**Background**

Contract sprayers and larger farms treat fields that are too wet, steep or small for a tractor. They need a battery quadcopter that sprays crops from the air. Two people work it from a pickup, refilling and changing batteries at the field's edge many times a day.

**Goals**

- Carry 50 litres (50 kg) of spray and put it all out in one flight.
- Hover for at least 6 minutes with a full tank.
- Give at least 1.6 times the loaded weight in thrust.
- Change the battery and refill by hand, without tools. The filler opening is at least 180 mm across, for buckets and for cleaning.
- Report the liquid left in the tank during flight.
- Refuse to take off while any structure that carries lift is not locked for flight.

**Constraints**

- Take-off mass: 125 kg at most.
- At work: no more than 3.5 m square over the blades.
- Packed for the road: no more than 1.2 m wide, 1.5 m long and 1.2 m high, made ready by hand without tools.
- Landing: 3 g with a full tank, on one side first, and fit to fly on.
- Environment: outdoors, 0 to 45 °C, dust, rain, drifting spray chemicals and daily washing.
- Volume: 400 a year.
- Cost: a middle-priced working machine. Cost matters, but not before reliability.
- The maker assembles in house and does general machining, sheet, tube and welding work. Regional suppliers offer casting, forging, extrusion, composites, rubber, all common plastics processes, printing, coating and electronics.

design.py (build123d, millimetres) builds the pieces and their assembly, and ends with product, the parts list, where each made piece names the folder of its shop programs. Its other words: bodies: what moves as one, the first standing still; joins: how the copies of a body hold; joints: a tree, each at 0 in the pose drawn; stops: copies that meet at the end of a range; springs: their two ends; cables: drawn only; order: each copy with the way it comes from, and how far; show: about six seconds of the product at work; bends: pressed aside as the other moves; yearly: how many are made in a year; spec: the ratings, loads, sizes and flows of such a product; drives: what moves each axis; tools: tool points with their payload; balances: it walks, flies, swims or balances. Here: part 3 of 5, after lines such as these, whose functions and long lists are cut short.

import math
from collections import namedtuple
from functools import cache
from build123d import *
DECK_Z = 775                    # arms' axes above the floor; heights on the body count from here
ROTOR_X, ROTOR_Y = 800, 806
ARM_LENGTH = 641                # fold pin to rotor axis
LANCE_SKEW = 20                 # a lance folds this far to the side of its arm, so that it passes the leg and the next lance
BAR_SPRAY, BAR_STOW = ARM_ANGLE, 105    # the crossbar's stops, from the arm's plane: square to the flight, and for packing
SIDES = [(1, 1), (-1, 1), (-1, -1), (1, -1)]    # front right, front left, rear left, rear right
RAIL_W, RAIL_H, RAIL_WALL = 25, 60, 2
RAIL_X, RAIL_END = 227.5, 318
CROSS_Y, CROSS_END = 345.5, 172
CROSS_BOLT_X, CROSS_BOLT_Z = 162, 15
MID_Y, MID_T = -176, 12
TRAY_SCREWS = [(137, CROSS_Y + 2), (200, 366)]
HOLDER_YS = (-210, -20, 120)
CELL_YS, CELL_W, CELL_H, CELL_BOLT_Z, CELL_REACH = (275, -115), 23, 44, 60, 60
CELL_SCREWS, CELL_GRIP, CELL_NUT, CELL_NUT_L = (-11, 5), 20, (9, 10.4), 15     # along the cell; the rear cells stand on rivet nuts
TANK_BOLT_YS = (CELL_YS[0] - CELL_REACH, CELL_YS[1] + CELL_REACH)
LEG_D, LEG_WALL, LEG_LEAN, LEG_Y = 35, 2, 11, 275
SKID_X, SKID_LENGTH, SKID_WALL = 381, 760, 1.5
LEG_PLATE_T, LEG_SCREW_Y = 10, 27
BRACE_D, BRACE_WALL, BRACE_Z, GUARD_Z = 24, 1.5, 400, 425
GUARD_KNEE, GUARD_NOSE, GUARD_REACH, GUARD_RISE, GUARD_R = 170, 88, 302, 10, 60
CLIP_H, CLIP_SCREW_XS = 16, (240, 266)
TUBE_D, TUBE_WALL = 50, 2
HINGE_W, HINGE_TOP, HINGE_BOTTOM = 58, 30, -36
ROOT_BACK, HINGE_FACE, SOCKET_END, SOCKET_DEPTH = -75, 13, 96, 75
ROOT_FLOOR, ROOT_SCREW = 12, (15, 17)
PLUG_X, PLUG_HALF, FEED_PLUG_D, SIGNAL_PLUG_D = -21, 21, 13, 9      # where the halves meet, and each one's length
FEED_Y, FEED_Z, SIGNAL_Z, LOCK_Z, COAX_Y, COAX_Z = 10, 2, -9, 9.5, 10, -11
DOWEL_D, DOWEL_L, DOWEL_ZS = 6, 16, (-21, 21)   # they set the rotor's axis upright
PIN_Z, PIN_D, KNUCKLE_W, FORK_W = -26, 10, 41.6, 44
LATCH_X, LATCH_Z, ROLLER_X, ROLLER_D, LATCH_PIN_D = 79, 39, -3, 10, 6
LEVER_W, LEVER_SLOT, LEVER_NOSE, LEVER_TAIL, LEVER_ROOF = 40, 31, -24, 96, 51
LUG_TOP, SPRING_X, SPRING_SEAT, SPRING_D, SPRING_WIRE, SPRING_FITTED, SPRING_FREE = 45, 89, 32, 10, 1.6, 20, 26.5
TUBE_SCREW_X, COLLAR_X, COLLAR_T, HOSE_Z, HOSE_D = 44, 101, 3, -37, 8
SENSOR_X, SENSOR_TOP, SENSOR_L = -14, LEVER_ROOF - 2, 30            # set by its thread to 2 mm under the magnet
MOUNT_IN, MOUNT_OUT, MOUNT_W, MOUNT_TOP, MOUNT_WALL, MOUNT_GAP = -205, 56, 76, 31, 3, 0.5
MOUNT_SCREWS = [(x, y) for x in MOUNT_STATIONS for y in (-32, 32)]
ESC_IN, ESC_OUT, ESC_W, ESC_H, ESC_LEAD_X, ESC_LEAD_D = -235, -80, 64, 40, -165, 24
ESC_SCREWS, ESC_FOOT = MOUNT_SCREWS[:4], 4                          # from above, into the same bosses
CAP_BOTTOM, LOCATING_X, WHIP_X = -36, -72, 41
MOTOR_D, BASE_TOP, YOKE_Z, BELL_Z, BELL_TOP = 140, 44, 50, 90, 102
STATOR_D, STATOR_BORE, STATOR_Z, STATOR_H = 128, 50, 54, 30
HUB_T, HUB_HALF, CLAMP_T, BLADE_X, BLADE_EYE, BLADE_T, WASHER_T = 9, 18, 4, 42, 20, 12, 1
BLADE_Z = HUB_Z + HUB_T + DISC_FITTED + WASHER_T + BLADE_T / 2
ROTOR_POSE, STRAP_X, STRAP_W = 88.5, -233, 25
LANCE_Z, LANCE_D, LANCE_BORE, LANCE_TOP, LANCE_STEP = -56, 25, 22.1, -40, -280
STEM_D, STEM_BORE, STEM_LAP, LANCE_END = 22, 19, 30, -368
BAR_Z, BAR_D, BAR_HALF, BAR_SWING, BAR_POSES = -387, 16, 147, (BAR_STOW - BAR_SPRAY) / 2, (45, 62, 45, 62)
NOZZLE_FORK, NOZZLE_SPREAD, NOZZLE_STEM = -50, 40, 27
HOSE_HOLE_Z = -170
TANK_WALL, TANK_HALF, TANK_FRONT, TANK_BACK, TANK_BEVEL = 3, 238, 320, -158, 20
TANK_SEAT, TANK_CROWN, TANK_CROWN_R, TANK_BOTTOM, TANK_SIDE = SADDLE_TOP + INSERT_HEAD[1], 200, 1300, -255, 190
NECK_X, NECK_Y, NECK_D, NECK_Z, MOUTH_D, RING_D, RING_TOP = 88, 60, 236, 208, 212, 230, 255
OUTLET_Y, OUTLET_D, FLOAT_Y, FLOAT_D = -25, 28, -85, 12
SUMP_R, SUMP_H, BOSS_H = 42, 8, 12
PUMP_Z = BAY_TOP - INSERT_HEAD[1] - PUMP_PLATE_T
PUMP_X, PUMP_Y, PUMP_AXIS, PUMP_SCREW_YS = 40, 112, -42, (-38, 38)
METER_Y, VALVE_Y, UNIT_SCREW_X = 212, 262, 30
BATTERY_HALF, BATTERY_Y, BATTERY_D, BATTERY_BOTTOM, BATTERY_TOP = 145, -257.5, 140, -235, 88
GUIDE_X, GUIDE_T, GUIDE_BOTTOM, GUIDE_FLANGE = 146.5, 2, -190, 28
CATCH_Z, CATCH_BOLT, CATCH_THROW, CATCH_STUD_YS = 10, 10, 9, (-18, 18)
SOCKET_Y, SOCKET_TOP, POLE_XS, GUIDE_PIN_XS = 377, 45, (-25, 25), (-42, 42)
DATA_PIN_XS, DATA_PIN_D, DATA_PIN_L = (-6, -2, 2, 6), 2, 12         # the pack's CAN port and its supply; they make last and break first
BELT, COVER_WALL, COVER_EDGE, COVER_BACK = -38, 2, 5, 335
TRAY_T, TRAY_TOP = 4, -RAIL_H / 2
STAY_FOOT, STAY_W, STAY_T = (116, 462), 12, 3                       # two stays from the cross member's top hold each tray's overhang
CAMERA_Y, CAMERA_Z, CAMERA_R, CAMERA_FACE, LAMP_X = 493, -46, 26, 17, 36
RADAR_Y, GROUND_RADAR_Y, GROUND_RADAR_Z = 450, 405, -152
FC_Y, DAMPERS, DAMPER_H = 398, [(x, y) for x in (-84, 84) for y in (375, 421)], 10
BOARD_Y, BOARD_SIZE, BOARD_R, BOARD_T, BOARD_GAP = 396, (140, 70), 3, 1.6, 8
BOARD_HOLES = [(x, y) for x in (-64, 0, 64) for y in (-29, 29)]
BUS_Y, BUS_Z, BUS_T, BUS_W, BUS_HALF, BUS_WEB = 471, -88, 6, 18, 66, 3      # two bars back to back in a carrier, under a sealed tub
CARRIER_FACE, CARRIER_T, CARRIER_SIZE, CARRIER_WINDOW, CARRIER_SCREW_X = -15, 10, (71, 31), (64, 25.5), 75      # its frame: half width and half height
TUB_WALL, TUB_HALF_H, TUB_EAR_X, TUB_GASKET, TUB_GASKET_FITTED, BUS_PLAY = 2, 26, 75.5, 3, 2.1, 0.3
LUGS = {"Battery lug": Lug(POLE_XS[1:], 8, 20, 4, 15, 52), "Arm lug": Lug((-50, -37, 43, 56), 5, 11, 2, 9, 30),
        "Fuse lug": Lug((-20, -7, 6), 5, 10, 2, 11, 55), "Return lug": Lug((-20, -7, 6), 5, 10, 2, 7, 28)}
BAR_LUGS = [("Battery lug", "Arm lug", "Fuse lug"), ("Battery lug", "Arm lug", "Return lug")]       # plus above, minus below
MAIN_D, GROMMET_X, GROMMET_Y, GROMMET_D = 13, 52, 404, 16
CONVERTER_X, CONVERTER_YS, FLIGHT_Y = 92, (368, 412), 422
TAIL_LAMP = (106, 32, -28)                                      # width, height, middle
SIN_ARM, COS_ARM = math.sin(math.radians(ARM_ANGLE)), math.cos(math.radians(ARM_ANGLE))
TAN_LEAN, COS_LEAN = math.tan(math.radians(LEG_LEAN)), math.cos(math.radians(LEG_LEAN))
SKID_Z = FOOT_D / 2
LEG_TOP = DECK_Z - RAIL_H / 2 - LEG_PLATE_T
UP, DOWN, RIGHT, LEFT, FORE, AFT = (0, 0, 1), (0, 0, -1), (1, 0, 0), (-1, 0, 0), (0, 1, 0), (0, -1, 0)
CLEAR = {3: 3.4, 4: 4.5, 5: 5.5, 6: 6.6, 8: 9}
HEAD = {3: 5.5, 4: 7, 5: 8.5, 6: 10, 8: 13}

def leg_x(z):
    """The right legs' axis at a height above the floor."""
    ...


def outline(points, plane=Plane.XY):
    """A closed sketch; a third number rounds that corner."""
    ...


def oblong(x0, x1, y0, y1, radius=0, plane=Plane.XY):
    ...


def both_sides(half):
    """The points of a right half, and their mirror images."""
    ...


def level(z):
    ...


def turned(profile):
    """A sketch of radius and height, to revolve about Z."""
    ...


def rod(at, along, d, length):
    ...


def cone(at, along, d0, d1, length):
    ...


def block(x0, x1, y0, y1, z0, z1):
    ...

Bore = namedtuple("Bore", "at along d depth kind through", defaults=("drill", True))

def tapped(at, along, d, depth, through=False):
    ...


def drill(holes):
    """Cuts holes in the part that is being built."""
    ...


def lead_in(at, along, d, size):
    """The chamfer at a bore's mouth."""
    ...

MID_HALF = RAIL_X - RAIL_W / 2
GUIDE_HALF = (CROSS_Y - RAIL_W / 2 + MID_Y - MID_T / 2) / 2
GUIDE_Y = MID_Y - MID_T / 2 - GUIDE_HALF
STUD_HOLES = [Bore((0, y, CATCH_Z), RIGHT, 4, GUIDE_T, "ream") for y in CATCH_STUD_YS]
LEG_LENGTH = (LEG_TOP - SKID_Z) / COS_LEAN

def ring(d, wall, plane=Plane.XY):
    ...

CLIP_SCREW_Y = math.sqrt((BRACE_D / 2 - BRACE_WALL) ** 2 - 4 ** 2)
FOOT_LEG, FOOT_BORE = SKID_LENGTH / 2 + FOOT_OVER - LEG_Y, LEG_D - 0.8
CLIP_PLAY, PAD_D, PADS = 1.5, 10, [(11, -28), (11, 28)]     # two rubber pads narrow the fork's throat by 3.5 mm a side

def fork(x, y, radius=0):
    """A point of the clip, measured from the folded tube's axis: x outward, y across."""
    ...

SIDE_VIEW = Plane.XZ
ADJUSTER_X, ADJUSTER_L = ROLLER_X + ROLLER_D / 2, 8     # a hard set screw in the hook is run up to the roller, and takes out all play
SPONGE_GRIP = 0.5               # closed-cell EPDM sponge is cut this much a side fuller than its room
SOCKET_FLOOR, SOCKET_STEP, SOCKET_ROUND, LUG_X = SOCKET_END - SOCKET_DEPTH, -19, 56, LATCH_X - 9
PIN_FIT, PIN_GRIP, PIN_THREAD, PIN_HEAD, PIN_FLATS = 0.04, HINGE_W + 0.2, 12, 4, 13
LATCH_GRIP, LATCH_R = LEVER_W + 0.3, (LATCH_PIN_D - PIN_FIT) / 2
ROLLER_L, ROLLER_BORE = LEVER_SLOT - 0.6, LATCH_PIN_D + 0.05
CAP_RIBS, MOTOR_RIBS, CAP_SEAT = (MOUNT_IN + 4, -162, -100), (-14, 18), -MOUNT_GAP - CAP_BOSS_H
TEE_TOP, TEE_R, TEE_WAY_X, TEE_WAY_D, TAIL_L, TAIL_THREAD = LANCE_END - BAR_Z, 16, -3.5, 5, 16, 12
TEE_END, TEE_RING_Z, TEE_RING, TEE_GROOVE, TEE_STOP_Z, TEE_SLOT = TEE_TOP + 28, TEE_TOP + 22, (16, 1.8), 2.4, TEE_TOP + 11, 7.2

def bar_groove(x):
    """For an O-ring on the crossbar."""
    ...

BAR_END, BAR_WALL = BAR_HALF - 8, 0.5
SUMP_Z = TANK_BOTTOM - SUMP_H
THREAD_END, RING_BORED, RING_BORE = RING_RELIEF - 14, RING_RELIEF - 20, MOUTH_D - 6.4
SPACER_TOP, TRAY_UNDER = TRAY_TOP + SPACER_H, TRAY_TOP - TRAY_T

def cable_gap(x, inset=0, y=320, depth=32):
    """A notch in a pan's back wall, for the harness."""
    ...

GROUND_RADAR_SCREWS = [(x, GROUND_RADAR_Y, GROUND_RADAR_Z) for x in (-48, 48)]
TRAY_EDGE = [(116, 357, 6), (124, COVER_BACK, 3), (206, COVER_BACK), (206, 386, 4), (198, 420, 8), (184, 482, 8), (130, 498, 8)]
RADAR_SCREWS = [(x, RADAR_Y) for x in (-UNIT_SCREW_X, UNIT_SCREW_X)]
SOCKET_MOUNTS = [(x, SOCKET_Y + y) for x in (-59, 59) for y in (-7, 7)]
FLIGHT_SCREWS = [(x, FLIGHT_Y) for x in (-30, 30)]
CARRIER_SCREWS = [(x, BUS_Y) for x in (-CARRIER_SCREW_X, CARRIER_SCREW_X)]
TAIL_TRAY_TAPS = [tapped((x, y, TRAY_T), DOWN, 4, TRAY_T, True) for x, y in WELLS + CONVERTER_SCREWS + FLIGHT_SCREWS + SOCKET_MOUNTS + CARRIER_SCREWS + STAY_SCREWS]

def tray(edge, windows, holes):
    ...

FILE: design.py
def make_tail_tray():
    windows = [(-39, 39, 365, 403), (-22, 22, 411, 436), (131, 168, 370, 456), (-64, 64, 462, 490), (174, 192, 378, 426), (52, 106, 423, 452), (86, 104, 464, 488)]
    return tray(TRAY_EDGE, windows, [*TAIL_TRAY_TAPS, *[Bore((x, GROMMET_Y, 0), UP, GROMMET_D, TRAY_T) for x in (-GROMMET_X, GROMMET_X)]])


STAY_RUN, STAY_END, STAY_R = math.dist(TRAY_SCREWS[0], STAY_FOOT), 6, 5
STAY_KNEES = (14, STAY_RUN - 9)         # from the upper screw: past the cross member's edge, and short of the lower screw's head
STAY_SLOPE = math.atan2(RAIL_H, STAY_KNEES[1] - STAY_KNEES[0])


def make_tray_stay():
    """A cranked strap, from its upper screw."""
    t, (upper, lower), shift = STAY_T, STAY_KNEES, STAY_T * math.tan(STAY_SLOPE / 2)
    with BuildPart() as stay:
        extrude(outline([(-STAY_END, 0), (upper, 0, t), (lower, -RAIL_H, 2 * t), (STAY_RUN + STAY_END, -RAIL_H), (STAY_RUN + STAY_END, t - RAIL_H),
                         (lower + shift, t - RAIL_H, t), (upper + shift, t, 2 * t), (-STAY_END, t)], SIDE_VIEW), STAY_W / 2, both=True)
        extrude(oblong(-STAY_END, STAY_RUN + STAY_END, -STAY_W / 2, STAY_W / 2, STAY_R, level(-RAIL_H)), RAIL_H + t, mode=Mode.INTERSECT)
        drill([Bore((0, 0, 0), UP, CLEAR[5], t), Bore((STAY_RUN, 0, -RAIL_H), UP, CLEAR[4], t)])
    return stay.part


BUS_HOLES = [tapped((x, 0, BUS_T), DOWN, LUGS[name].d, BUS_T, True) for name in BAR_LUGS[0] for x in LUGS[name].xs]
BUS_BARS = [Rot(0, turn, 0) * Pos(0, 0, BUS_WEB / 2) for turn in (0, 180)]


def make_bus_bar():
    with BuildPart() as bar:
        extrude(oblong(-BUS_HALF, BUS_HALF, -BUS_W / 2, BUS_W / 2, 2), BUS_T)
        drill(BUS_HOLES)
    return bar.part


def lugs(*names, lift=None):
    """Where those lugs lie, about the bars' middle; with lift, so far above their palms."""
    return [bar * Pos(x, 0, BUS_T + (0 if lift is None else LUGS[name].palm + lift))
            for name in names for bar, on_it in zip(BUS_BARS, BAR_LUGS) if name in on_it for x in LUGS[name].xs]


BUS_BACK, TUB_MOUTH, TUB_HALF = BUS_W / 2 + 3, CARRIER_FACE + TUB_GASKET_FITTED, BUS_HALF + BUS_PLAY
TUB_EARS = [(x, TUB_MOUTH + 3, 0) for x in (-TUB_EAR_X, TUB_EAR_X)]


def across_bus(half, high, radius, y):
    """A section of the carrier or the tub, to extrude toward the leads."""
    return oblong(-half, half, -high, high, radius, Plane.XZ.offset(-y))


def make_bus_carrier():
    """A frame for the leads' seal, which hangs under the tail tray. The bars slide through its two arms, on each side of its web, and lie open to the key."""
    (side, high), front, top, web = CARRIER_SIZE, CARRIER_FACE - CARRIER_T, TRAY_UNDER - BUS_Z, BUS_WEB / 2 - BUS_PLAY
    with BuildPart() as carrier:
        extrude(across_bus(side, high, 3, CARRIER_FACE), CARRIER_T)
        extrude(across_bus(*CARRIER_WINDOW, 3, CARRIER_FACE), CARRIER_T, mode=Mode.SUBTRACT)
        add(block(-BUS_HALF, BUS_HALF, -BUS_BACK, BUS_BACK, -web, web))
        for s in (-1, 1):
            extrude(oblong(s * (BUS_HALF - 4), s * BUS_HALF, CARRIER_FACE, BUS_BACK, 0, level(-10)), 20)
            extrude(outline([(front, high - 3), (CARRIER_FACE, high - 3), (CARRIER_FACE, high), (8, top - 5), (8, top), (front, top)], Plane.YZ.offset(s * (side - 1.5))),
                    1.5, both=True)
            extrude(oblong(s * (side - 3), s * (CARRIER_SCREW_X + 7), -16, 8, 0, level(top)), -3)
            extrude(oblong(s * (side - 0.5), s * (TUB_EAR_X + 4.5), -4.5, 4.5, 2, Plane.XZ.offset(-TUB_MOUTH)), TUB_MOUTH - front)
        add([bar * block(-BUS_HALF, BUS_HALF, -BUS_W / 2 - BUS_PLAY, BUS_W / 2 + BUS_PLAY, -BUS_PLAY, BUS_T + BUS_PLAY) for bar in BUS_BARS], mode=Mode.SUBTRACT)
        drill([*[Bore((x, 0, top), DOWN, CLEAR[4], 3) for x, y in CARRIER_SCREWS], *[Bore((x, TUB_MOUTH, z), AFT, 2.8, TUB_MOUTH - front) for x, y, z in TUB_EARS]])
    return carrier.part


BUS_SEAL_HOLES = [Bore((at.X, at.Z, 0), UP, lug.barrel - 2 * SPONGE_GRIP, CARRIER_T)
                  for name, lug in LUGS.items() for place in lugs(name) for at in [(place * Pos(0, 0, lug.barrel / 2 + 0.2)).position]]
BUS_SEAL = both_sides([(CARRIER_WINDOW[0], s * CARRIER_WINDOW[1], 3) for s in (-1, 1)])


def make_bus_seal():
    """Bonded into the carrier's frame. Each lug's palm is pushed through it, and it closes round the sleeved barrel."""
    with BuildPart() as seal:
        extrude(outline(BUS_SEAL), CARRIER_T)
        drill(BUS_SEAL_HOLES)
    return seal.part


def make_bus_tub():
    """It slides over the bars from behind and keeps them in the carrier; its rim squeezes the gasket until its ears seat."""
    with BuildPart() as tub:
        extrude(across_bus(TUB_HALF + TUB_WALL, TUB_HALF_H + TUB_WALL, 4, TUB_MOUTH), TUB_MOUTH - BUS_BACK - BUS_PLAY - TUB_WALL)
        fillet(tub.edges().group_by(Axis.Y)[-1], 3)
        extrude([across_bus(TUB_HALF + 4, TUB_HALF_H + 4, 5, TUB_MOUTH), across_bus(TUB_EAR_X + 4.5, 5, 4, TUB_MOUTH)], -3)
        extrude(across_bus(TUB_HALF, TUB_HALF_H, 2, TUB_MOUTH), TUB_MOUTH - BUS_BACK - BUS_PLAY, mode=Mode.SUBTRACT)
        drill([Bore(at, AFT, 3.9, 3) for at in TUB_EARS])
    return tub.part


def make_tub_gasket():
    half, high = TUB_HALF + BUS_PLAY, TUB_HALF_H + BUS_PLAY
    with BuildPart() as gasket:
        extrude(across_bus(half + TUB_GASKET, high + TUB_GASKET, 2 + TUB_GASKET, CARRIER_FACE), -TUB_GASKET)
        extrude(across_bus(half, high, 2, CARRIER_FACE), -TUB_GASKET, mode=Mode.SUBTRACT)
    return gasket.part


def make_hub_board():
    with BuildPart() as board:
        extrude(oblong(-BOARD_SIZE[0] / 2, BOARD_SIZE[0] / 2, -BOARD_SIZE[1] / 2, BOARD_SIZE[1] / 2, BOARD_R), BOARD_T)
        drill([Bore((x, y, 0), UP, 3.2, BOARD_T) for x, y in BOARD_HOLES])
    return board.part


# ---------------------------------------------------------------- standard parts
KEY = {3: 2.5, 4: 3, 5: 4, 6: 5, 8: 6}
NUT = {4: (7, 3.2, 5), 6: (10, 5.2, 7), 8: (13, 6.8, 9.2)}


def hexagon(flats, z=0):
    return outline([(flats / math.sqrt(3) * math.cos(k * math.pi / 3), flats / math.sqrt(3) * math.sin(k * math.pi / 3)) for k in range(6)], level(z))


def revolved(profile):
    with BuildPart() as part:
        revolve(turned(profile), Axis.Z)
    return part.part


def screw(head, d, length, key):
    top = max(p[1] for p in head)
    with BuildPart() as part:
        revolve(turned([(0, top), *head, (d / 2, 0.12 * d - length), (0.38 * d, -length), (0, -length)]), Axis.Z)
        extrude(hexagon(key, top), -0.45 * d, mode=Mode.SUBTRACT)
    return part.part


@cache
def cap_screw(d, length):
    """ISO 4762"""
    return screw([(HEAD[d] / 2 - 0.08 * d, d), (HEAD[d] / 2, 0.9 * d), (HEAD[d] / 2, 0), (d / 2, 0)], d, length, KEY[d])


def button_screw(d, length):
    """ISO 7380"""
    return screw([(0.4 * d, 0.55 * d), (0.75 * d, 0.36 * d), (0.95 * d, 0.1 * d), (0.95 * d, 0), (d / 2, 0)], d, length, 0.6 * d)


def flush_screw(d, length):
    """ISO 10642"""
    return screw([(1.12 * d, 0), (d / 2, -0.62 * d)], d, length, 0.625 * d)


def tapping_screw(d, length):
    return revolved([(0, 0.82 * d), (0.64 * d, 0.82 * d), (0.95 * d, 0.45 * d), (0.95 * d, 0), (d / 2, 0), (d / 2, 0.8 * d - length), (0.1 * d, -length), (0, -length)])


@cache
def lock_nut(d):
    """ISO 10511"""
    flats, metal, high = NUT[d]
    with BuildPart() as nut:
        extrude(hexagon(flats), metal)
        add(cone((0, 0, metal), UP, 0.94 * flats, 0.8 * flats, high - metal))
        add(rod((0, 0, 0), UP, d, high), mode=Mode.SUBTRACT)
    return nut.part


def sleeve(bore, outside, length):
    with BuildPart() as part:
        extrude(ring(outside, (outside - bore) / 2), length)
    return part.part


def disc_spring(bore, outside, thick, high):
    """At its free height; its outer rim is on top."""
    return revolved([(bore / 2, 0), (outside / 2, high - thick), (outside / 2, high), (bore / 2, thick)])


def dowel(d, length):
    """ISO 2338"""
    return revolved([(0, 0), (0.4 * d, 0), (d / 2, 0.1 * d), (d / 2, length - 0.1 * d), (0.4 * d, length), (0, length)])


def set_screw(d, length):
    """ISO 4026"""
    return screw([(d / 2, 0)], d, length, d / 2)


def o_ring(bore, cord):
    return Solid.make_torus((bore + cord) / 2, cord / 2)


def open_ring(bore, outside, thick, gap):
    with BuildPart() as part:
        extrude(ring(outside, (outside - bore) / 2), thick)
        add(block(0, outside, -gap / 2, gap / 2, 0, thick), mode=Mode.SUBTRACT)
    return part.part


def make_cell_insert():
    """As set in the rail's wall."""
    r, head, under = CELL_NUT[0] / 2, CELL_NUT[1] / 2, -RAIL_WALL
    return revolved([(3, 0), (head, 0), (r, r - head), (r, under), (r + 1.5, under), (r + 1.5, under - 1.5), (r, under - 2), (r, -CELL_NUT_L), (3, -CELL_NUT_L)])


def post(d, flats, length, stud, socket):
    """A hexagon spacer: its stud points down from z = 0, its tapped end is on top."""
    with BuildPart() as part:
        extrude(hexagon(flats), length)
        add(rod((0, 0, 0), DOWN, d, stud))
        add(rod((0, 0, length), DOWN, d, socket), mode=Mode.SUBTRACT)
    return part.part


def unit(solids, holes=(), cuts=()):
    """The outside of a bought unit."""
    with BuildPart() as part:
        for solid in solids:
            add(solid)
        for cut in [*cuts, *[rod(h.at, h.along, h.d, h.depth) for h in holes]]:
            add(cut, mode=Mode.SUBTRACT)
    return part.part


def case(x0, x1, y0, y1, z0, z1, radius=4):
    return Solid.extrude(oblong(x0, x1, y0, y1, radius, level(z0)), (0, 0, z1 - z0))


# ---------------------------------------------------------------- bought units
TUBE_START = SOCKET_FLOOR - ARM_LENGTH


def make_arm_tube():
    with BuildPart() as tube:
        extrude(ring(TUBE_D, TUBE_WALL, Plane.YZ.offset(TUBE_START)), MOUNT_OUT - TUBE_START)
        drill([Bore((TUBE_SCREW_X - ARM_LENGTH, TUBE_D / 2, 0), AFT, 5.1, TUBE_D), Bore((ESC_LEAD_X, 0, 0), UP, ESC_LEAD_D, TUBE_D),
               Bore((LOCATING_X, 0, 0), DOWN, 5.2, TUBE_D), Bore((WHIP_X, 0, 0), DOWN, 5, TUBE_D)])
    return tube.part

def make_lance_tube():
    with BuildPart() as tube:
        extrude(ring(LANCE_D, (LANCE_D - LANCE_BORE) / 2, level(LANCE_STEP)), LANCE_TOP - LANCE_STEP)
        extrude(oblong(-4.5, 4.5, HOSE_HOLE_Z - 28, HOSE_HOLE_Z + 28, 4, Plane.YZ), LANCE_D, mode=Mode.SUBTRACT)
    return tube.part


def make_lance_stem():
    with BuildPart() as stem:
        extrude(ring(STEM_D, (STEM_D - STEM_BORE) / 2, level(LANCE_END)), LANCE_STEP + STEM_LAP - LANCE_END)
        ends = [(math.cos(math.radians(BAR_SWING)), s * math.sin(math.radians(BAR_SWING)), 0) for s in (-1, 1)]       # a slot for the stop screw's head
        extrude(outline([(0, 0), *[(30 * x, 30 * y) for x, y, z in ends]], level(BAR_Z + TEE_STOP_Z)), TEE_SLOT / 2, both=True, mode=Mode.SUBTRACT)
        drill([Bore((0, 0, BAR_Z + TEE_STOP_Z), way, HEAD[4] + 0.06, STEM_D) for way in ends])
    return stem.part


def make_stator():
    r, top = STATOR_D / 2, STATOR_Z + STATOR_H
    with BuildPart() as stator:
        with BuildSketch(level(STATOR_Z)):
            add(ring(STATOR_D, r - STATOR_BORE / 2))
            with PolarLocations(r - 1, 36):
                Rectangle(4, 2.5, mode=Mode.SUBTRACT)
            with PolarLocations(35, 9):
                SlotOverall(19, 12, rotation=90, mode=Mode.SUBTRACT)
        extrude(amount=STATOR_H)
        with BuildSketch(level(STATOR_Z - 6)):      # a coil on each tooth
            with PolarLocations(53, 36, 5):
                RectangleRounded(16, 7, 2)
        extrude(amount=top - STATOR_Z + 12)
    return stator.part


def make_magnet_ring():
    r = MOTOR_D / 2
    with BuildPart() as rotor:
        extrude(ring(MOTOR_D, 2.5, level(YOKE_Z)), BELL_Z - YOKE_Z)
        with BuildSketch(level(STATOR_Z)):          # magnets
            with PolarLocations(r - 3.9, 42):
                Rectangle(3.2, 8)
        extrude(amount=STATOR_H)
    return rotor.part


ESC_GLAND_Z, PHASE_YS, PHASE_Z = MOUNT_TOP - MOUNT_WALL, (-6, 0, 6), MOUNT_TOP + 3.5
ESC_FEED, ESC_SIGNAL, ESC_LAMP = (ESC_LEAD_X - 4, 4), (ESC_LEAD_X + 5, -4), (ESC_LEAD_X + 5, 3.5)      # x and y in its gland


def make_speed_controller():
    """Its leads are potted in a gland, which locates it and has the lamp's socket; the motor's leads are screwed on under the small cover."""
    w, top, cover = ESC_W / 2, MOUNT_TOP + ESC_H, (-100, ESC_OUT - 2, 6 - ESC_W / 2, ESC_W / 2 - 6)
    body = Solid.extrude(outline([(ESC_IN, MOUNT_TOP), (ESC_OUT, MOUNT_TOP), (ESC_OUT, top - 14), (-102, top - 14), (-104, top - 8), (-128, top - 8), (-132, top - 2),
                                  (ESC_IN + 6, top - 2), (ESC_IN, top - 8)],
                                 SIDE_VIEW.offset(w)), (0, ESC_W, 0))
    rims = [block(x, x + 6, -w - 3, w + 3, MOUNT_TOP, top - z) for x, z in ((-231, 0), (-170, 0), (-110, 6))]
    heads = [cap_screw(3, 6).moved(Pos(ESC_OUT - 11, y, top - 11)) for y in (-19, 19)]
    return unit([body, *rims, case(-160, -136, 8 - w, w - 8, top - 3, top, 3), case(-126, -112, 6 - w, w - 6, top - 9, top - 6.5, 2), case(*cover, top - 15, top - 11, 3), *heads,
                 *[rod((x, y, MOUNT_TOP), UP, 8, ESC_FOOT) for x, y in ESC_SCREWS], rod((ESC_LEAD_X, 0, ESC_GLAND_Z), UP, ESC_LEAD_D - 0.6, MOUNT_WALL)],
                [*[Bore((x, y, MOUNT_TOP), UP, CLEAR[4], ESC_FOOT) for x, y in ESC_SCREWS], Bore((*ESC_LAMP, ESC_GLAND_Z), UP, 6, 8),
                 *[Bore((ESC_OUT, y, PHASE_Z), LEFT, 5.6, 4) for y in PHASE_YS]],
                [*[block(ESC_IN + 10, -172, y - 1.5, y + 1.5, top - 10, top) for y in range(-24, 25, 6)],
                 *[rod((x, y, MOUNT_TOP + ESC_FOOT), UP, 11, ESC_H) for x, y in ESC_SCREWS]])


def plug_half(d, male):
    """Its mating face is on z = 0, and its lead leaves below."""
    nose = d - 4
    body = revolved([(0, 0), (d / 2, 0), (d / 2, -PLUG_HALF, 1.5), (0, -PLUG_HALF)])
    if male:
        return unit([body, revolved([(0, 0), (nose / 2, 0), (nose / 2, 11), (nose / 2 - 1, 12), (0, 12)]), block(0, nose / 2 + 0.8, -0.7, 0.7, 0, 9)])
    return unit([body], cuts=[rod((0, 0, 0), DOWN, nose, 12.5), block(0, nose / 2 + 0.9, -0.8, 0.8, -10, 0)])


def make_blade_strap():
    """As it is kept, wound on the arm under the speed controller; undone, it ties the folded blades to the arm."""
    r = TUBE_D / 2
    return unit([sleeve(TUBE_D, TUBE_D + 8, STRAP_W), block(r + 2, r + 7, -7, 7, 0, STRAP_W)])


def make_arm_lamp():
    r = TUBE_D / 2
    return unit([revolved([(0, -8), (r - TUBE_WALL - 0.05, -8), (r - TUBE_WALL - 0.05, 0), (r + 3, 0), (r + 3, 20, 9), (0, 23)])],
                cuts=[rod((16 * math.cos(k * math.pi / 3), 16 * math.sin(k * math.pi / 3), 18), UP, 7, 6) for k in range(6)])


def make_whip_antenna():
    return revolved([(0, -8), (3, -8), (3, 0), (7, 0), (7, 14), (5, 18), (4, 134, 3), (0, 134)])


def make_lock_sensor():
    return revolved([(0, 0), (2.5, 0), (3, -0.5), (3, 0.5 - SENSOR_L), (2.5, -SENSOR_L), (0, -SENSOR_L)])


def band_clamp(d, width):
    return unit([rod((0, 0, 0), UP, d + 1.6, width), block(-4, 4, 0, d / 2 + 4, 0, width)], cuts=[rod((0, 0, 0), UP, d, width)])


def make_hose_tail():
    """Its union nut grips the hose, and its body turns in its foot."""
    return unit([revolved([(0, -TAIL_THREAD), (3, -TAIL_THREAD), (3, 0), (4, 0), (4, 5), (5.2, 5), (5.2, TAIL_L, 1), (0, TAIL_L)]), Solid.extrude(hexagon(9), (0, 0, 4))],
                cuts=[rod((0, 0, -TAIL_THREAD), UP, 3.5, TAIL_L + TAIL_THREAD)])


def nozzle_way(side):
    return side * math.sin(math.radians(NOZZLE_SPREAD)), 0, -math.cos(math.radians(NOZZLE_SPREAD))


NOZZLE_MOUTH, NOZZLE_THREAD, NOZZLE_THREAD_L, NOZZLE_SEAL_X = -28, 22, 8, -17
FERRULE_D, FERRULE_L = 18, 3


def make_nozzle_body():
    fork = (0, 0, NOZZLE_FORK)
    return unit([rod((NOZZLE_MOUTH, 0, 0), RIGHT, NOZZLE_THREAD, 16), rod((-14, 0, 0), RIGHT, 20, 14),
                 revolved([(0, 11), (10.5, 11, 6), (10.5, -12), (8, -14), (8, -24), (14, -26), (14, -40), (11.5, -43), (11.5, -60, 8), (0, -60)]),
                 *[rod(fork, nozzle_way(s), 16, NOZZLE_STEM + 10) for s in (-1, 1)]],
                cuts=[rod((NOZZLE_MOUTH, 0, 0), RIGHT, BAR_D + 0.1, BAR_END - BAR_HALF - NOZZLE_MOUTH), bar_groove(NOZZLE_SEAL_X), rod((-24, 0, 0), RIGHT, 6, 28),
                      rod((0, 0, 0), DOWN, 5, 3 - NOZZLE_FORK), *[rod(fork, nozzle_way(s), 4, NOZZLE_STEM + 10) for s in (-1, 1)]])


def make_nozzle_nut():
    """From the body's mouth; it swages the toothed ferrule on to the crossbar, and then draws the body up to it."""
    r, bar, ferrule, thread = 13, BAR_D / 2 + 0.1, FERRULE_D / 2, NOZZLE_THREAD / 2
    return unit([revolved([(bar, -9), (r - 3, -9), (r, -5), (r, NOZZLE_THREAD_L), (thread, NOZZLE_THREAD_L), (thread, -0.5), (ferrule, -0.5), (ferrule, -FERRULE_L),
                           (bar, -FERRULE_L)])],
                cuts=[rod(((r + 1.2) * math.cos(k * math.pi / 4), (r + 1.2) * math.sin(k * math.pi / 4), -9), UP, 4, 17) for k in range(8)])


def make_nozzle_cap():
    return unit([revolved([(0, 0), (14, 0), (14, 19, 3), (6, 20), (5, 25), (0, 25)]), case(-3, 3, -19, 19, 2, 17, 2), case(-17, 17, -3, 3, 2, 17, 2)],
                cuts=[rod((0, 0, 0), UP, 16, 10), rod((0, 0, 0), UP, 1.5, 25)])


CELL_TAP = tapped((-CELL_W / 2, CELL_REACH, CELL_BOLT_Z - RAIL_H / 2), RIGHT, 6, CELL_W, True)


def make_load_cell():
    """The foot under its free end meets the rail before the beam takes a set."""
    tip, foot = CELL_REACH + 14, 0.5
    beam = outline([(-18, 0), (18, 0), (18, 10), (tip - 16, 10), (tip - 16, foot), (tip, foot), (tip, CELL_H), (CELL_REACH - 14, CELL_H), (CELL_REACH - 14, CELL_H - 1.5),
                    (-18, CELL_H - 1.5)], Plane.YZ.offset(-CELL_W / 2))
    edges = [Solid.extrude(outline([(s * CELL_W / 2, CELL_H - 3), (s * CELL_W / 2, CELL_H), (s * (CELL_W / 2 - 3), CELL_H)], SIDE_VIEW.offset(20)), (0, tip + 20, 0))
             for s in (-1, 1)]
    return unit([Solid.extrude(beam, (CELL_W, 0, 0))],
                [CELL_TAP, *[Bore((0, y, z), UP, d, CELL_H) for y in CELL_SCREWS for z, d in ((0, CLEAR[6]), (CELL_GRIP, 11))]],
                [*edges, *[rod((-CELL_W, y, 26), RIGHT, 18, 2 * CELL_W) for y in (22, 36)]])


def make_battery():
    """About its middle in plan; it hangs on the frame's two beams by ledges, and its head reaches back over the socket."""
    w, d, seat, plug, foot = BATTERY_HALF, BATTERY_D / 2, RAIL_H / 2, -SOCKET_Y - BATTERY_Y, BATTERY_BOTTOM + 31
    head = Solid.extrude(outline(both_sides([(70, -d + 5), (70, plug - 12, 12), (30, plug - 21, 60)]), level(SOCKET_TOP + 2)), (0, 0, 30))
    ribs = [Solid.extrude(outline(both_sides([(d - 1, foot), (GUIDE_HALF - 0.5, foot + 25), (GUIDE_HALF - 0.5, seat)]), Plane.YZ.offset(x - 4)), (8, 0, 0))
            for x in (-110, 110)]       # they ramp up between the frame's beams
    ledges = [*[block(x - 14, x + 14, 0, GUIDE_HALF + 10, seat, seat + 12) for x in (-110, 110)], block(-60, 60, -GUIDE_HALF - 20, 0, seat, SOCKET_TOP + 3)]
    blades = [Solid.extrude(outline(both_sides([(2, SOCKET_TOP + 3), (2, SOCKET_TOP - 19), (0.6, SOCKET_TOP - 22)]), Plane.YZ.offset(x - 10)), (20, 0, 0)).moved(Pos(0, plug))
              for x in POLE_XS]
    pins = [revolved([(0, SOCKET_TOP + 3), (4, SOCKET_TOP + 3), (4, SOCKET_TOP - 26), (1.5, SOCKET_TOP - 34), (0, SOCKET_TOP - 34)]).moved(Pos(x, plug)) for x in GUIDE_PIN_XS]
    pins += [rod((x, plug, SOCKET_TOP + 3), DOWN, DATA_PIN_D, DATA_PIN_L + 3) for x in DATA_PIN_XS]
    notches = [block(x, x + 8, -8, 8, CATCH_Z - CATCH_BOLT / 2 - 0.3, CATCH_Z + CATCH_BOLT / 2 + 2) for x in (-w, w - 8)]
    return unit([case(-w, w, -d, d, foot, seat + 18, 12), Solid.extrude_taper(-oblong(-w, w, -d, d, 12, level(foot)), (0, 0, -25), 15),
                 case(-w - 6, w + 6, -d, d, seat + 18, BATTERY_TOP - 12, 14), case(8 - w, w - 8, 6 - d, d - 6, seat, BATTERY_TOP, 12), head, *ribs, *ledges, *blades, *pins,
                 *[case(12 - w, w - 12, y - 9, y + 9, BATTERY_BOTTOM, 0) for y in (-48, 0, 48)],
                 case(-105, 105, -18, 4, seat, BATTERY_TOP + 5, 8)],
                cuts=[case(-118, 118, 14, 50, BATTERY_TOP - 14, 100, 8), case(-62, 62, -58, -28, BATTERY_TOP - 5, 100, 6),
                      case(-85, 85, 4, 50, BATTERY_TOP - 42, 100, 8), case(-85, 85, -22, 20, BATTERY_TOP - 42, BATTERY_TOP - 10, 8),     # room for two hands under the handle
                      case(-50, 50, plug + 4, plug + 30, SOCKET_TOP + 18, 100, 10), *notches,
                      *[case(x - 27, x + 27, d - 16, d - 9, BATTERY_TOP - 10, 100, 3) for x in (-54, 54)],      # air slots
                      *[rod((x, -43, BATTERY_TOP - 7), UP, 7, 5) for x in (-36, -18, 0, 18, 36)]])


CATCH_L = 24


def make_catch_case():
    """From the guide's outer face, x outward."""
    h = CATCH_BOLT / 2 + 0.1
    return unit([block(0, 3, -25, 25, -12, 12), block(0, CATCH_L, -10, 10, -10, 10)], [Bore((0, y, 0), RIGHT, CLEAR[4], 3) for y in CATCH_STUD_YS],
                [block(0, 2 * CATCH_THROW, -h, h, -h, h), rod((0, 0, 0), RIGHT, 6.2, CATCH_L)])


def make_catch_bolt():
    """The battery pushes it back by its bevel; pulled by its knob, it can be parked open."""
    h, tip = CATCH_BOLT / 2, -1 - CATCH_THROW
    return unit([Solid.extrude(outline([(tip, -h), (CATCH_THROW, -h), (CATCH_THROW, h), (tip + 7, h), (tip, 1 - h)], SIDE_VIEW.offset(h)), (0, CATCH_BOLT, 0)),
                 rod((0, 0, 0), RIGHT, 6, CATCH_L), cone((CATCH_L, 0, 0), RIGHT, 12, 22, 10), rod((CATCH_L + 10, 0, 0), RIGHT, 22, 4)])


RADAR_TAPS = [tapped((x, 0, 0), UP, 4, 12) for x, y in RADAR_SCREWS]
PUMP_TAPS = [tapped((0, y, 0), DOWN, 4, 9) for y in PUMP_SCREW_YS]
UNIT_TAPS = [tapped((x, 0, 0), DOWN, 4, 9) for x in (-UNIT_SCREW_X, UNIT_SCREW_X)]


SOCKET_Z = TRAY_TOP + DAMPER_H
SOCKET_H, CONTACT_Z = SOCKET_TOP - SOCKET_Z, 6      # the contacts end inside the insulator, and only their leads leave it


def socket_contact(x=0):
    return block(x - 12, x + 12, -5, 5, 26, SOCKET_H - 6) + rod((x, 0, CONTACT_Z), UP, 16, 20)


def data_contact():
    return block(-9, 9, -4, 4, SOCKET_H - 20, SOCKET_H)


def blade_slot(x=0):
    return block(x - 10.5, x + 10.5, -2, 2, SOCKET_H - 24, SOCKET_H)


def make_battery_socket():
    """It floats on four rubber mounts; the battery's two tapered pins centre it before the blades enter their funnels."""
    funnels = [Solid.extrude_taper(-oblong(x - 13, x + 13, -5, 5, 0, level(SOCKET_H)), (0, 0, -6), 22) for x in POLE_XS]
    return unit([case(-52, 52, -14, 14, 0, SOCKET_H), case(-65, 65, -14, 14, 0, 4)], [Bore((x, y - SOCKET_Y, 0), UP, CLEAR[4], 4) for x, y in SOCKET_MOUNTS],
                [*[cut for x in POLE_XS for cut in (socket_contact(x), rod((x, 0, 0), UP, MAIN_D + 0.5, CONTACT_Z))], *funnels,
                 data_contact(), rod((0, 0, 0), UP, 4, SOCKET_H),
                 *[cut for x in GUIDE_PIN_XS for cut in (rod((x, 0, 0), UP, 8.3, SOCKET_H), lead_in((x, 0, SOCKET_H), DOWN, 8.3, 2))]])


def make_socket_contact():
    return unit([socket_contact()], cuts=[blade_slot()])


def make_data_contact():
    return unit([data_contact()], cuts=[cut for x in DATA_PIN_XS for at in [(x, 0, SOCKET_H)]
                                        for cut in (rod(at, DOWN, DATA_PIN_D, DATA_PIN_L + 2), lead_in(at, DOWN, DATA_PIN_D, 0.8))])


def make_socket_seal():
    return unit([case(-52, 52, -14, 14, 0, 3)], cuts=[case(-49, 49, -10, 10, 0, 3)])


def make_radar():
    return unit([case(-45, 45, -10, 10, 0, 70, 6)], RADAR_TAPS)


def make_ground_radar():
    return unit([case(-38, 38, -28, 28, -10, 12, 8), case(-54, 54, -7, 7, 0, 3, 6)], [Bore((x, 0, 0), UP, 3.8, 3) for x, y, z in GROUND_RADAR_SCREWS])


def make_converter():
    half = (CONVERTER_YS[1] - CONVERTER_YS[0]) / 2
    return unit([case(-22, 22, -half - 5, half + 5, 0, 3), case(-22, 22, 6 - half, half - 6, 0, 62, 3)], [Bore((0, y, 0), UP, CLEAR[4], 3) for y in (-half, half)],
                [block(x - 1.5, x + 1.5, -half, half, 52, 62) for x in range(-15, 16, 6)])


def make_flight_converter():
    return unit([case(-35, 35, -13, 13, 0, 3), case(-25, 25, -13, 13, 0, 20, 3)], [Bore((x, 0, 0), UP, CLEAR[4], 3) for x, y in FLIGHT_SCREWS])


def make_flight_controller():
    return unit([case(-92, 92, -31, 31, 0, 4, 6), case(-74, 74, -31, 31, 0, 32, 5), *[rod((x, 0, 32), UP, 11, 10) for x in (-60, -36, -12, 12, 36, 60)]],
                [Bore((x, y - FC_Y, 0), UP, CLEAR[4], 4) for x, y in DAMPERS], [block(-68, 68, y - 1.5, y + 1.5, 25, 32) for y in (-25, -19, -13, 13, 19, 25)])


def make_rtk_antenna():
    return revolved([(0, 36), (13, 36, 4), (13, 0), (6, 0), (6, -10), (0, -10)])


def make_rtk_nut():
    return unit([Solid.extrude(hexagon(18), (0, 0, 6))], cuts=[rod((0, 0, 0), UP, 12, 6)])


def make_tail_lamp():
    w, h = TAIL_LAMP[:2]
    return unit([Solid.extrude(oblong(0.1 - w / 2, w / 2 - 0.1, 0.1 - h / 2, h / 2 - 0.1, 5, Plane.XZ), (0, 11, 0))])


CAMERA_HALF = LAMP_X + CAMERA_R


def make_camera_yoke():
    """About the tilt axis."""
    y, top = RADAR_Y - CAMERA_Y, TRAY_UNDER - CAMERA_Z
    arms = [Solid.extrude(outline([(y - 10, top), (y - 10, top - 10), (8, -9, 7), (8, 8, 7), (y + 10, top)], Plane.YZ.offset(x)),
                          (5, 0, 0)) for x in (-CAMERA_HALF - 6, CAMERA_HALF + 1)]
    return unit([block(-CAMERA_HALF - 6, CAMERA_HALF + 6, y - 10, y + 10, top - 3, top), *arms, rod((CAMERA_HALF + 3, 0, 0), RIGHT, 24, 18)],
                [Bore((x, y, top), DOWN, CLEAR[4], 3) for x, _ in RADAR_SCREWS], [rod((-CAMERA_HALF - 6, 0, 0), RIGHT, 8.1, 2 * CAMERA_HALF + 20)])


def make_camera_head():
    with BuildPart() as head:
        revolve(outline([(-CAMERA_HALF - 6, 0), (-CAMERA_HALF - 6, 4), (-CAMERA_HALF - 0.9, 4), (-CAMERA_HALF - 0.9, 5), (-CAMERA_HALF, 5),
                         (-CAMERA_HALF, CAMERA_R, 20), (CAMERA_HALF, CAMERA_R, 20), (CAMERA_HALF, 5),
                         (CAMERA_HALF + 0.9, 5), (CAMERA_HALF + 0.9, 4), (CAMERA_HALF + 13, 4), (CAMERA_HALF + 13, 0)], Plane.XZ), Axis.X)
        split(bisect_by=Plane.ZX.offset(CAMERA_FACE), keep=Keep.BOTTOM)
        add([rod((x, CAMERA_FACE, 0), AFT, 18, 3) for x in (-LAMP_X, 0, LAMP_X)], mode=Mode.SUBTRACT)
    return head.part


def make_pump():
    return unit([case(-30, 30, -48, 48, -10, 0), case(-34, 34, -70, -5, -90, -4, 8), rod((0, -6, PUMP_AXIS), FORE, 66, 76), rod((0, -40, -90), DOWN, 10.5, 14),
                 rod((0, -5, -83), FORE, 6.5, 14),
                 *[case(-36, 36, y, y + 5, -88, -8, 2) for y in (-58, -38, -22)]], PUMP_TAPS,
                [rod((0, 24, PUMP_AXIS), FORE, 53, 41), rod((0, 60, PUMP_AXIS), FORE, 40, 11), rod((0, -2, PUMP_AXIS), FORE, 8.1, 30)])


def make_pump_rotor():
    return unit([rod((0, 24.2, 0), FORE, 52, 40.6), rod((0, 0, 0), FORE, 8, 30)], cuts=[rod((x, 50, 0), FORE, 10, 15) for x in (-16, 16)])


def make_flow_meter():
    return unit([case(-42, 42, -15, 15, -34, 0), *[rod((x, 0, -34), DOWN, 8, 12) for x in (-22, 22)]], UNIT_TAPS)


def make_valve_block():
    return unit([case(-40, 40, -14, 14, -50, 0), *[rod((-52, 0, z), RIGHT, 8, 104) for z in (-18, -38)], *[rod((x, 0, -50), DOWN, 24, 20) for x in (-20, 20)]], UNIT_TAPS)


SEAL_T, SEAL_FITTED, BULKHEAD_THREAD = 2, 1.6, BOSS_H - 1
OUTLET_Z, FLOAT_Z = SUMP_Z - BOSS_H, TANK_BOTTOM - BOSS_H


def weld_boss(d, outside):
    """Spun on to the tank's outside; z = 0 is its sealing face."""
    return revolved([(d / 2, 0), (outside / 2, 0), (outside / 2, BOSS_H - 3), (outside / 2 + 3, BOSS_H - 3), (outside / 2 + 3, BOSS_H), (d / 2, BOSS_H)])


def make_strainer():
    """Screwed in from below; it draws from the floor of the sump, and its cap drains the tank and frees the screen."""
    r, under = OUTLET_D / 2, -SEAL_FITTED
    return unit([revolved([(0, 55), (r - 2, 55), (r - 2, BULKHEAD_THREAD), (r, BULKHEAD_THREAD), (r, under), (28, under), (28, -28, 6), (0, -28)]),
                 rod((-44, 0, -16), RIGHT, 10.5, 88), Solid.extrude(hexagon(30, -28), (0, 0, -6))],
                cuts=[rod((0, 0, -24), UP, 20, 79), rod((-44, 0, -16), RIGHT, 8, 88), rod((-20, 0, BOSS_H + TANK_WALL + 3), RIGHT, 10, 40)])


def make_level_sensor():
    r, under = FLOAT_D / 2, -SEAL_FITTED
    return revolved([(0, 70), (r - 1, 70), (r - 1, BULKHEAD_THREAD), (r, BULKHEAD_THREAD), (r, under), (11, under), (11, -8), (0, -8)])


def bulkhead_nut(d, flats, high=7):
    return unit([Solid.extrude(hexagon(flats), (0, 0, high))], cuts=[rod((0, 0, 0), UP, d, high)])


def make_fill_screen():
    r = RING_BORE / 2 - 0.5
    return unit([revolved([(0, -100), (r - 12, -100, 10), (r, 0), (r + 6, 0), (r + 6, 1.2), (r - 1, 1.2), (r - 13, -99, 9), (0, -99)])],
                cuts=[rod((55 * math.cos(k * math.pi / 3), 55 * math.sin(k * math.pi / 3), -101), UP, 44, 3) for k in range(6)])


def make_grommet():
    return unit([cable_gap(0, 0, COVER_BACK - 2, 10)], cuts=[cable_gap(0, 1.2), block(-40, 40, 300, 400, BELT, 0)])


def make_cable_holder():
    """From the rail's lower inner edge; its loop takes the harness and the hose."""
    loop = outline([(-1, 8, 1.5), (-1, -20, 2), (-3, -57.5, 5), (-14, -57.5, 5), (-23, -34, 4), (-23, -10, 4)], SIDE_VIEW)
    band = loop - offset(loop, -1.2, mode=Mode.PRIVATE)
    return unit([block(-3, 0, -10, 10, 2, 22), Solid.extrude(band.face().moved(Pos(0, -2.4, 0)), (0, 4.8, 0))])


def cable_lug(name):
    d, width, palm, barrel, reach = LUGS[name][1:]
    neck = -d - 6
    return unit([case(-width / 2, width / 2, neck - 4, min(width / 2, BUS_W / 2 - 0.5), 0, palm, 2), rod((0, neck, barrel / 2 + 0.2), AFT, barrel, reach + neck)],
                [Bore((0, 0, 0), UP, d + 0.4, palm)])


WAVE_WASHERS = {5: (5.3, 10, 0.5), 8: (8.4, 16, 0.5)}       # DIN 137, pressed flat


def make_tray_grommet():
    r = GROMMET_D / 2
    return revolved([(r - 2, -2), (r - 0.5, -2), (r + 0.8, 0), (r, 0), (r, TRAY_T), (r + 2, TRAY_T), (r + 2, TRAY_T + 2, 1), (r - 2, TRAY_T + 2)])


# ---------------------------------------------------------------- where every copy stands
def facing(at, way):
    """A place whose +z points that way."""
    return Location(Plane(at, z_dir=way))


def within(frames, *places):
    return [frame * place for frame in frames for place in places]


def seats(points, z, way=UP):
    return [facing((p[0], p[1], z), way) for p in points]


DECK = Pos(0, 0, DECK_Z)
NOSE, TAIL = DECK, DECK * Rot(0, 0, 180)
ENDS = [NOSE, TAIL]
ARMS = [Pos(sx * ROTOR_X, sy * ROTOR_Y, DECK_Z) * Rot(0, 0, math.degrees(math.atan2(sy * SIN_ARM, sx * COS_ARM))) for sx, sy in SIDES]
HINGES = within(ARMS, Pos(-ARM_LENGTH, 0, 0))
LEVERS = within(HINGES, Pos(LATCH_X, 0, LATCH_Z))
ROTORS = within(ARMS, Rot(0, 0, ROTOR_POSE))
BLADES = within(ROTORS, Pos(BLADE_X, 0, BLADE_Z), Rot(0, 0, 180) * Pos(BLADE_X, 0, BLADE_Z))
LANCES = [arm * Pos(0, 0, LANCE_Z) * Rot(0, 0, -sx * sy * LANCE_SKEW) for arm, (sx, sy) in zip(ARMS, SIDES)]
STEMS = [lance * Rot(0, 0, -sx * sy * (BAR_SPRAY + BAR_SWING - LANCE_SKEW)) for lance, (sx, sy) in zip(LANCES, SIDES)]
BARS = [lance * Pos(0, 0, BAR_Z) * Rot(0, 0, -sx * sy * (turn - LANCE_SKEW)) for lance, (sx, sy), turn in zip(LANCES, SIDES, BAR_POSES)]
NOZZLES = within(BARS, Pos(BAR_HALF, 0, 0), Rot(0, 0, 180) * Pos(BAR_HALF, 0, 0))
FLIPS = [Rot(0, 0, 0), Rot(0, 180, 0), Rot(0, 0, 180), Rot(180, 0, 0)]
LEGS = [Pos(sx * SKID_X, sy * LEG_Y, SKID_Z) * Rot(0, 0, 90 - 90 * sx) * Rot(0, -LEG_LEAN, 0) for sx, sy in SIDES]
CELLS = [DECK * Pos(sx * RAIL_X, CELL_YS[sy < 0], RAIL_H / 2) * Rot(0, 0, 180 * (sy > 0)) for sx, sy in SIDES]
SADDLES = [DECK * Pos(sx * (RAIL_X + CELL_W / 2), TANK_BOLT_YS[sy < 0], RAIL_H / 2 + CELL_H) * Rot(0, 0, 90 - 90 * sx) for sx, sy in SIDES]
NECK = DECK * Pos(NECK_X, NECK_Y, 0)
PUMPS = [DECK * Pos(x, PUMP_Y, PUMP_Z) for x in (PUMP_X, -PUMP_X)]
CAMERA = NOSE * Pos(0, CAMERA_Y, CAMERA_Z)
GUIDES = [DECK * Pos(s * GUIDE_X, GUIDE_Y, 0) * Rot(0, 0, 90 - 90 * s) for s in (1, -1)]
CATCHES = within(GUIDES, Pos(GUIDE_T, 0, CATCH_Z))
BUSES, SMALL_LUGS = [TAIL * Pos(0, BUS_Y, BUS_Z)], ("Arm lug", "Fuse lug", "Return lug")
BOLT_ZS = (-CROSS_BOLT_Z, CROSS_BOLT_Z)
STAYS = [Pos(s * TRAY_SCREWS[0][0], TRAY_SCREWS[0][1], RAIL_H / 2) * Rot(0, 0, math.degrees(math.atan2(STAY_FOOT[1] - TRAY_SCREWS[0][1], s * (STAY_FOOT[0] - TRAY_SCREWS[0][0]))))
         for s in (-1, 1)]
OUTWARD, INWARD = Rot(0, 90, 0), Rot(0, 90, 0) * Rot(180, 0, 0)
BOARD_Z = TRAY_UNDER - BOARD_GAP

PLACES = {
    "Skid": [Pos(x, 0, SKID_Z) * Rot(0, -math.copysign(LEG_LEAN, x), 0) for x in (SKID_X, -SKID_X)],
    "Leg": LEGS,
    "Leg doubler": within(LEGS, Pos(0, 0, LEG_LENGTH)),
    "Leg plug": within(LEGS, Pos(0, 0, LEG_LENGTH)),
    "Leg plate": [Pos(sx * RAIL_X, sy * LEG_Y, LEG_TOP) * Rot(0, 0, 90 - 90 * sx) for sx, sy in SIDES],
    "Side brace": [Pos(s * leg_x(BRACE_Z), 0, BRACE_Z) * Rot(0, -s * LEG_LEAN, 0) for s in (1, -1)],
    "Guard": [Rot(0, 0, a) * Pos(0, LEG_Y, GUARD_Z) * Rot(GUARD_RISE, 0, 0) for a in (0, 180)],
    "Foot": [Location(Plane((sx * SKID_X, sy * (LEG_Y + FOOT_LEG), SKID_Z), x_dir=(sy * COS_LEAN, 0, sx * sy * COS_LEAN * TAN_LEAN),
                            z_dir=(0, -sy, 0))) for sx, sy in SIDES],
    "Arm clip": [Pos(0, 0, GUARD_Z) * flip * Pos(0, LEG_Y, 0) for flip in FLIPS],
    "Clip pad": [Pos(0, 0, GUARD_Z) * flip * Pos(0, LEG_Y, 0) * Pos(*fork(*pad)[:2], -CLIP_H / 2) for flip in FLIPS for pad in PADS],
    "Clip screw": [facing((sx * x, sy * (LEG_Y + CLIP_SCREW_Y), GUARD_Z), (0, -sy, 0)) for sx, sy in SIDES for x in CLIP_SCREW_XS],
    "Frame corner": [DECK * flip * Pos(RAIL_X, CROSS_Y, 0) for flip in FLIPS],
    "Side rail": [DECK * flip * Pos(RAIL_X, 0, 0) for flip in FLIPS[:2]],
    "Cross member": within(ENDS, Pos(0, CROSS_Y, 0)),
    "Mid beam": [DECK * Pos(0, MID_Y + MID_T / 2, 0) * Rot(90, 0, 0)],
    "Battery guide": GUIDES,
    "Catch stud": within(GUIDES, *[facing(hole.at, RIGHT) for hole in STUD_HOLES]),
    "Catch case": CATCHES,
    "Catch bolt": CATCHES,
    "Catch nut": within(CATCHES, *[facing((3, y, 0), RIGHT) for y in CATCH_STUD_YS]),
    "Rail screw": [DECK * Pos(sx * RAIL_X, sy * LEG_Y + y, RAIL_H / 2) for sx, sy in SIDES for y in (-LEG_SCREW_Y, LEG_SCREW_Y)],
    "Leg screw": [facing((sx * RAIL_X, sy * LEG_Y + y, LEG_TOP), DOWN) for sx, sy in SIDES for y in (-LEG_SCREW_Y, LEG_SCREW_Y)],
    "Beam screw": [DECK * facing((s * (MID_HALF + RAIL_WALL), MID_Y, z), (s, 0, 0)) for s in (1, -1) for z in BOLT_ZS],
    "Cross bolt": [DECK * facing((sx * CROSS_BOLT_X, sy * (CROSS_Y + RAIL_W / 2), z), (0, sy, 0)) for sx, sy in SIDES for z in BOLT_ZS],
    "Cross nut": [DECK * facing((sx * CROSS_BOLT_X, sy * (CROSS_Y - RAIL_W / 2 - GUIDE_T * (sy < 0)), z), (0, -sy, 0)) for sx, sy in SIDES for z in BOLT_ZS],
    "Guide bolt": [DECK * facing((s * CROSS_BOLT_X, MID_Y + MID_T / 2, z), FORE) for s in (1, -1) for z in BOLT_ZS],
    "Guide nut": [DECK * facing((s * CROSS_BOLT_X, MID_Y - MID_T / 2 - GUIDE_T, z), AFT) for s in (1, -1) for z in BOLT_ZS],
    "Load cell": CELLS,
    "Cell insert": within(CELLS[2:], *[Pos(0, y, 0) for y in CELL_SCREWS]),
    "Cell screw": within(CELLS, *[Pos(0, y, CELL_GRIP) for y in CELL_SCREWS]),
    "Cable holder": [DECK * Pos(s * MID_HALF, y, -RAIL_H / 2) * Rot(0, 0, 90 - 90 * s) for s in (1, -1) for y in HOLDER_YS],
    "Arm root": HINGES,
    "Root dowel": within(HINGES, *[facing((ROOT_BACK - DOWEL_L / 2, 0, z), RIGHT) for z in DOWEL_ZS]),
    "Latch adjuster": within(HINGES, facing((ADJUSTER_X + ADJUSTER_L, 0, LATCH_Z), RIGHT)),
    "Root screw": within(HINGES, *[facing((ROOT_BACK + ROOT_FLOOR, s * ROOT_SCREW[0], t * ROOT_SCREW[1]), RIGHT) for s in (-1, 1) for t in (-1, 1)]),
    "Lock sensor": within(HINGES, Pos(SENSOR_X, 0, SENSOR_TOP)),
    "Setting nut": within(HINGES, Pos(SENSOR_X, 0, HINGE_TOP)),
    "Plug holder": within(HINGES, Location(Plane.YZ.offset(PLUG_X - PLUG_HALF))),
    "Feed socket": within(HINGES, Pos(PLUG_X, FEED_Y, FEED_Z) * OUTWARD, Pos(PLUG_X, -FEED_Y, FEED_Z) * INWARD),       # one pair is turned round, so the poles can't be swapped
    "Feed plug": within(HINGES, Pos(PLUG_X, FEED_Y, FEED_Z) * INWARD, Pos(PLUG_X, -FEED_Y, FEED_Z) * OUTWARD),
    "Signal socket": within(HINGES, Pos(PLUG_X, 0, SIGNAL_Z) * OUTWARD),
    "Signal plug": within(HINGES, Pos(PLUG_X, 0, SIGNAL_Z) * INWARD),

    "Hinge pin": within(HINGES, facing((0, HINGE_W / 2, PIN_Z), FORE)),
    "Hinge washer": within(HINGES, facing((0, HINGE_W / 2 - PIN_GRIP, PIN_Z), AFT)),
    "Hinge nut": within(HINGES, facing((0, HINGE_W / 2 - PIN_GRIP - 1.6, PIN_Z), AFT)),
    "Arm socket": HINGES,
    "Hinge bush": within(HINGES, *[facing((0, s * KNUCKLE_W / 2, PIN_Z), (0, s, 0)) for s in (1, -1)]),
    "Latch lever": LEVERS,
    "Latch pin": within(LEVERS, *[facing((x, LEVER_W / 2, 0), FORE) for x in (0, ROLLER_X - LATCH_X)]),
    "Latch clip": within(LEVERS, *[Pos(x, LEVER_W / 2 - LATCH_GRIP - 0.025, 0) * Rot(90, 0, 0) * Rot(0, 0, -90) for x in (0, ROLLER_X - LATCH_X)]),
    "Latch roller": within(HINGES, facing((ROLLER_X, -ROLLER_L / 2, LATCH_Z), FORE)),
    "Latch spring": within(HINGES, Pos(SPRING_X, 0, SPRING_SEAT)),
    "Latch magnet": within(HINGES, Pos(SENSOR_X, 0, LEVER_ROOF)),
    "Arm tube": ARMS,
    "Tube screw": within(HINGES, *[facing((TUBE_SCREW_X, s * HINGE_W / 2, 0), (0, s, 0)) for s in (1, -1)]),
    "Lead sleeve": within(ARMS, Pos(ESC_LEAD_X, 0, MOUNT_TOP - MOUNT_WALL - 8.5)),
    "Blade strap": within(ARMS, Location(Plane.YZ.offset(STRAP_X))),
    "Hose collar": within(HINGES, Location(Plane.YZ.offset(COLLAR_X))),
    "Motor mount": ARMS,
    "Mount cap": ARMS,
    "Mount screw": within(ARMS, *seats(MOUNT_SCREWS, CAP_SEAT, DOWN)),
    "Speed controller": ARMS,
    "Controller screw": within(ARMS, *seats(ESC_SCREWS, MOUNT_TOP + ESC_FOOT)),
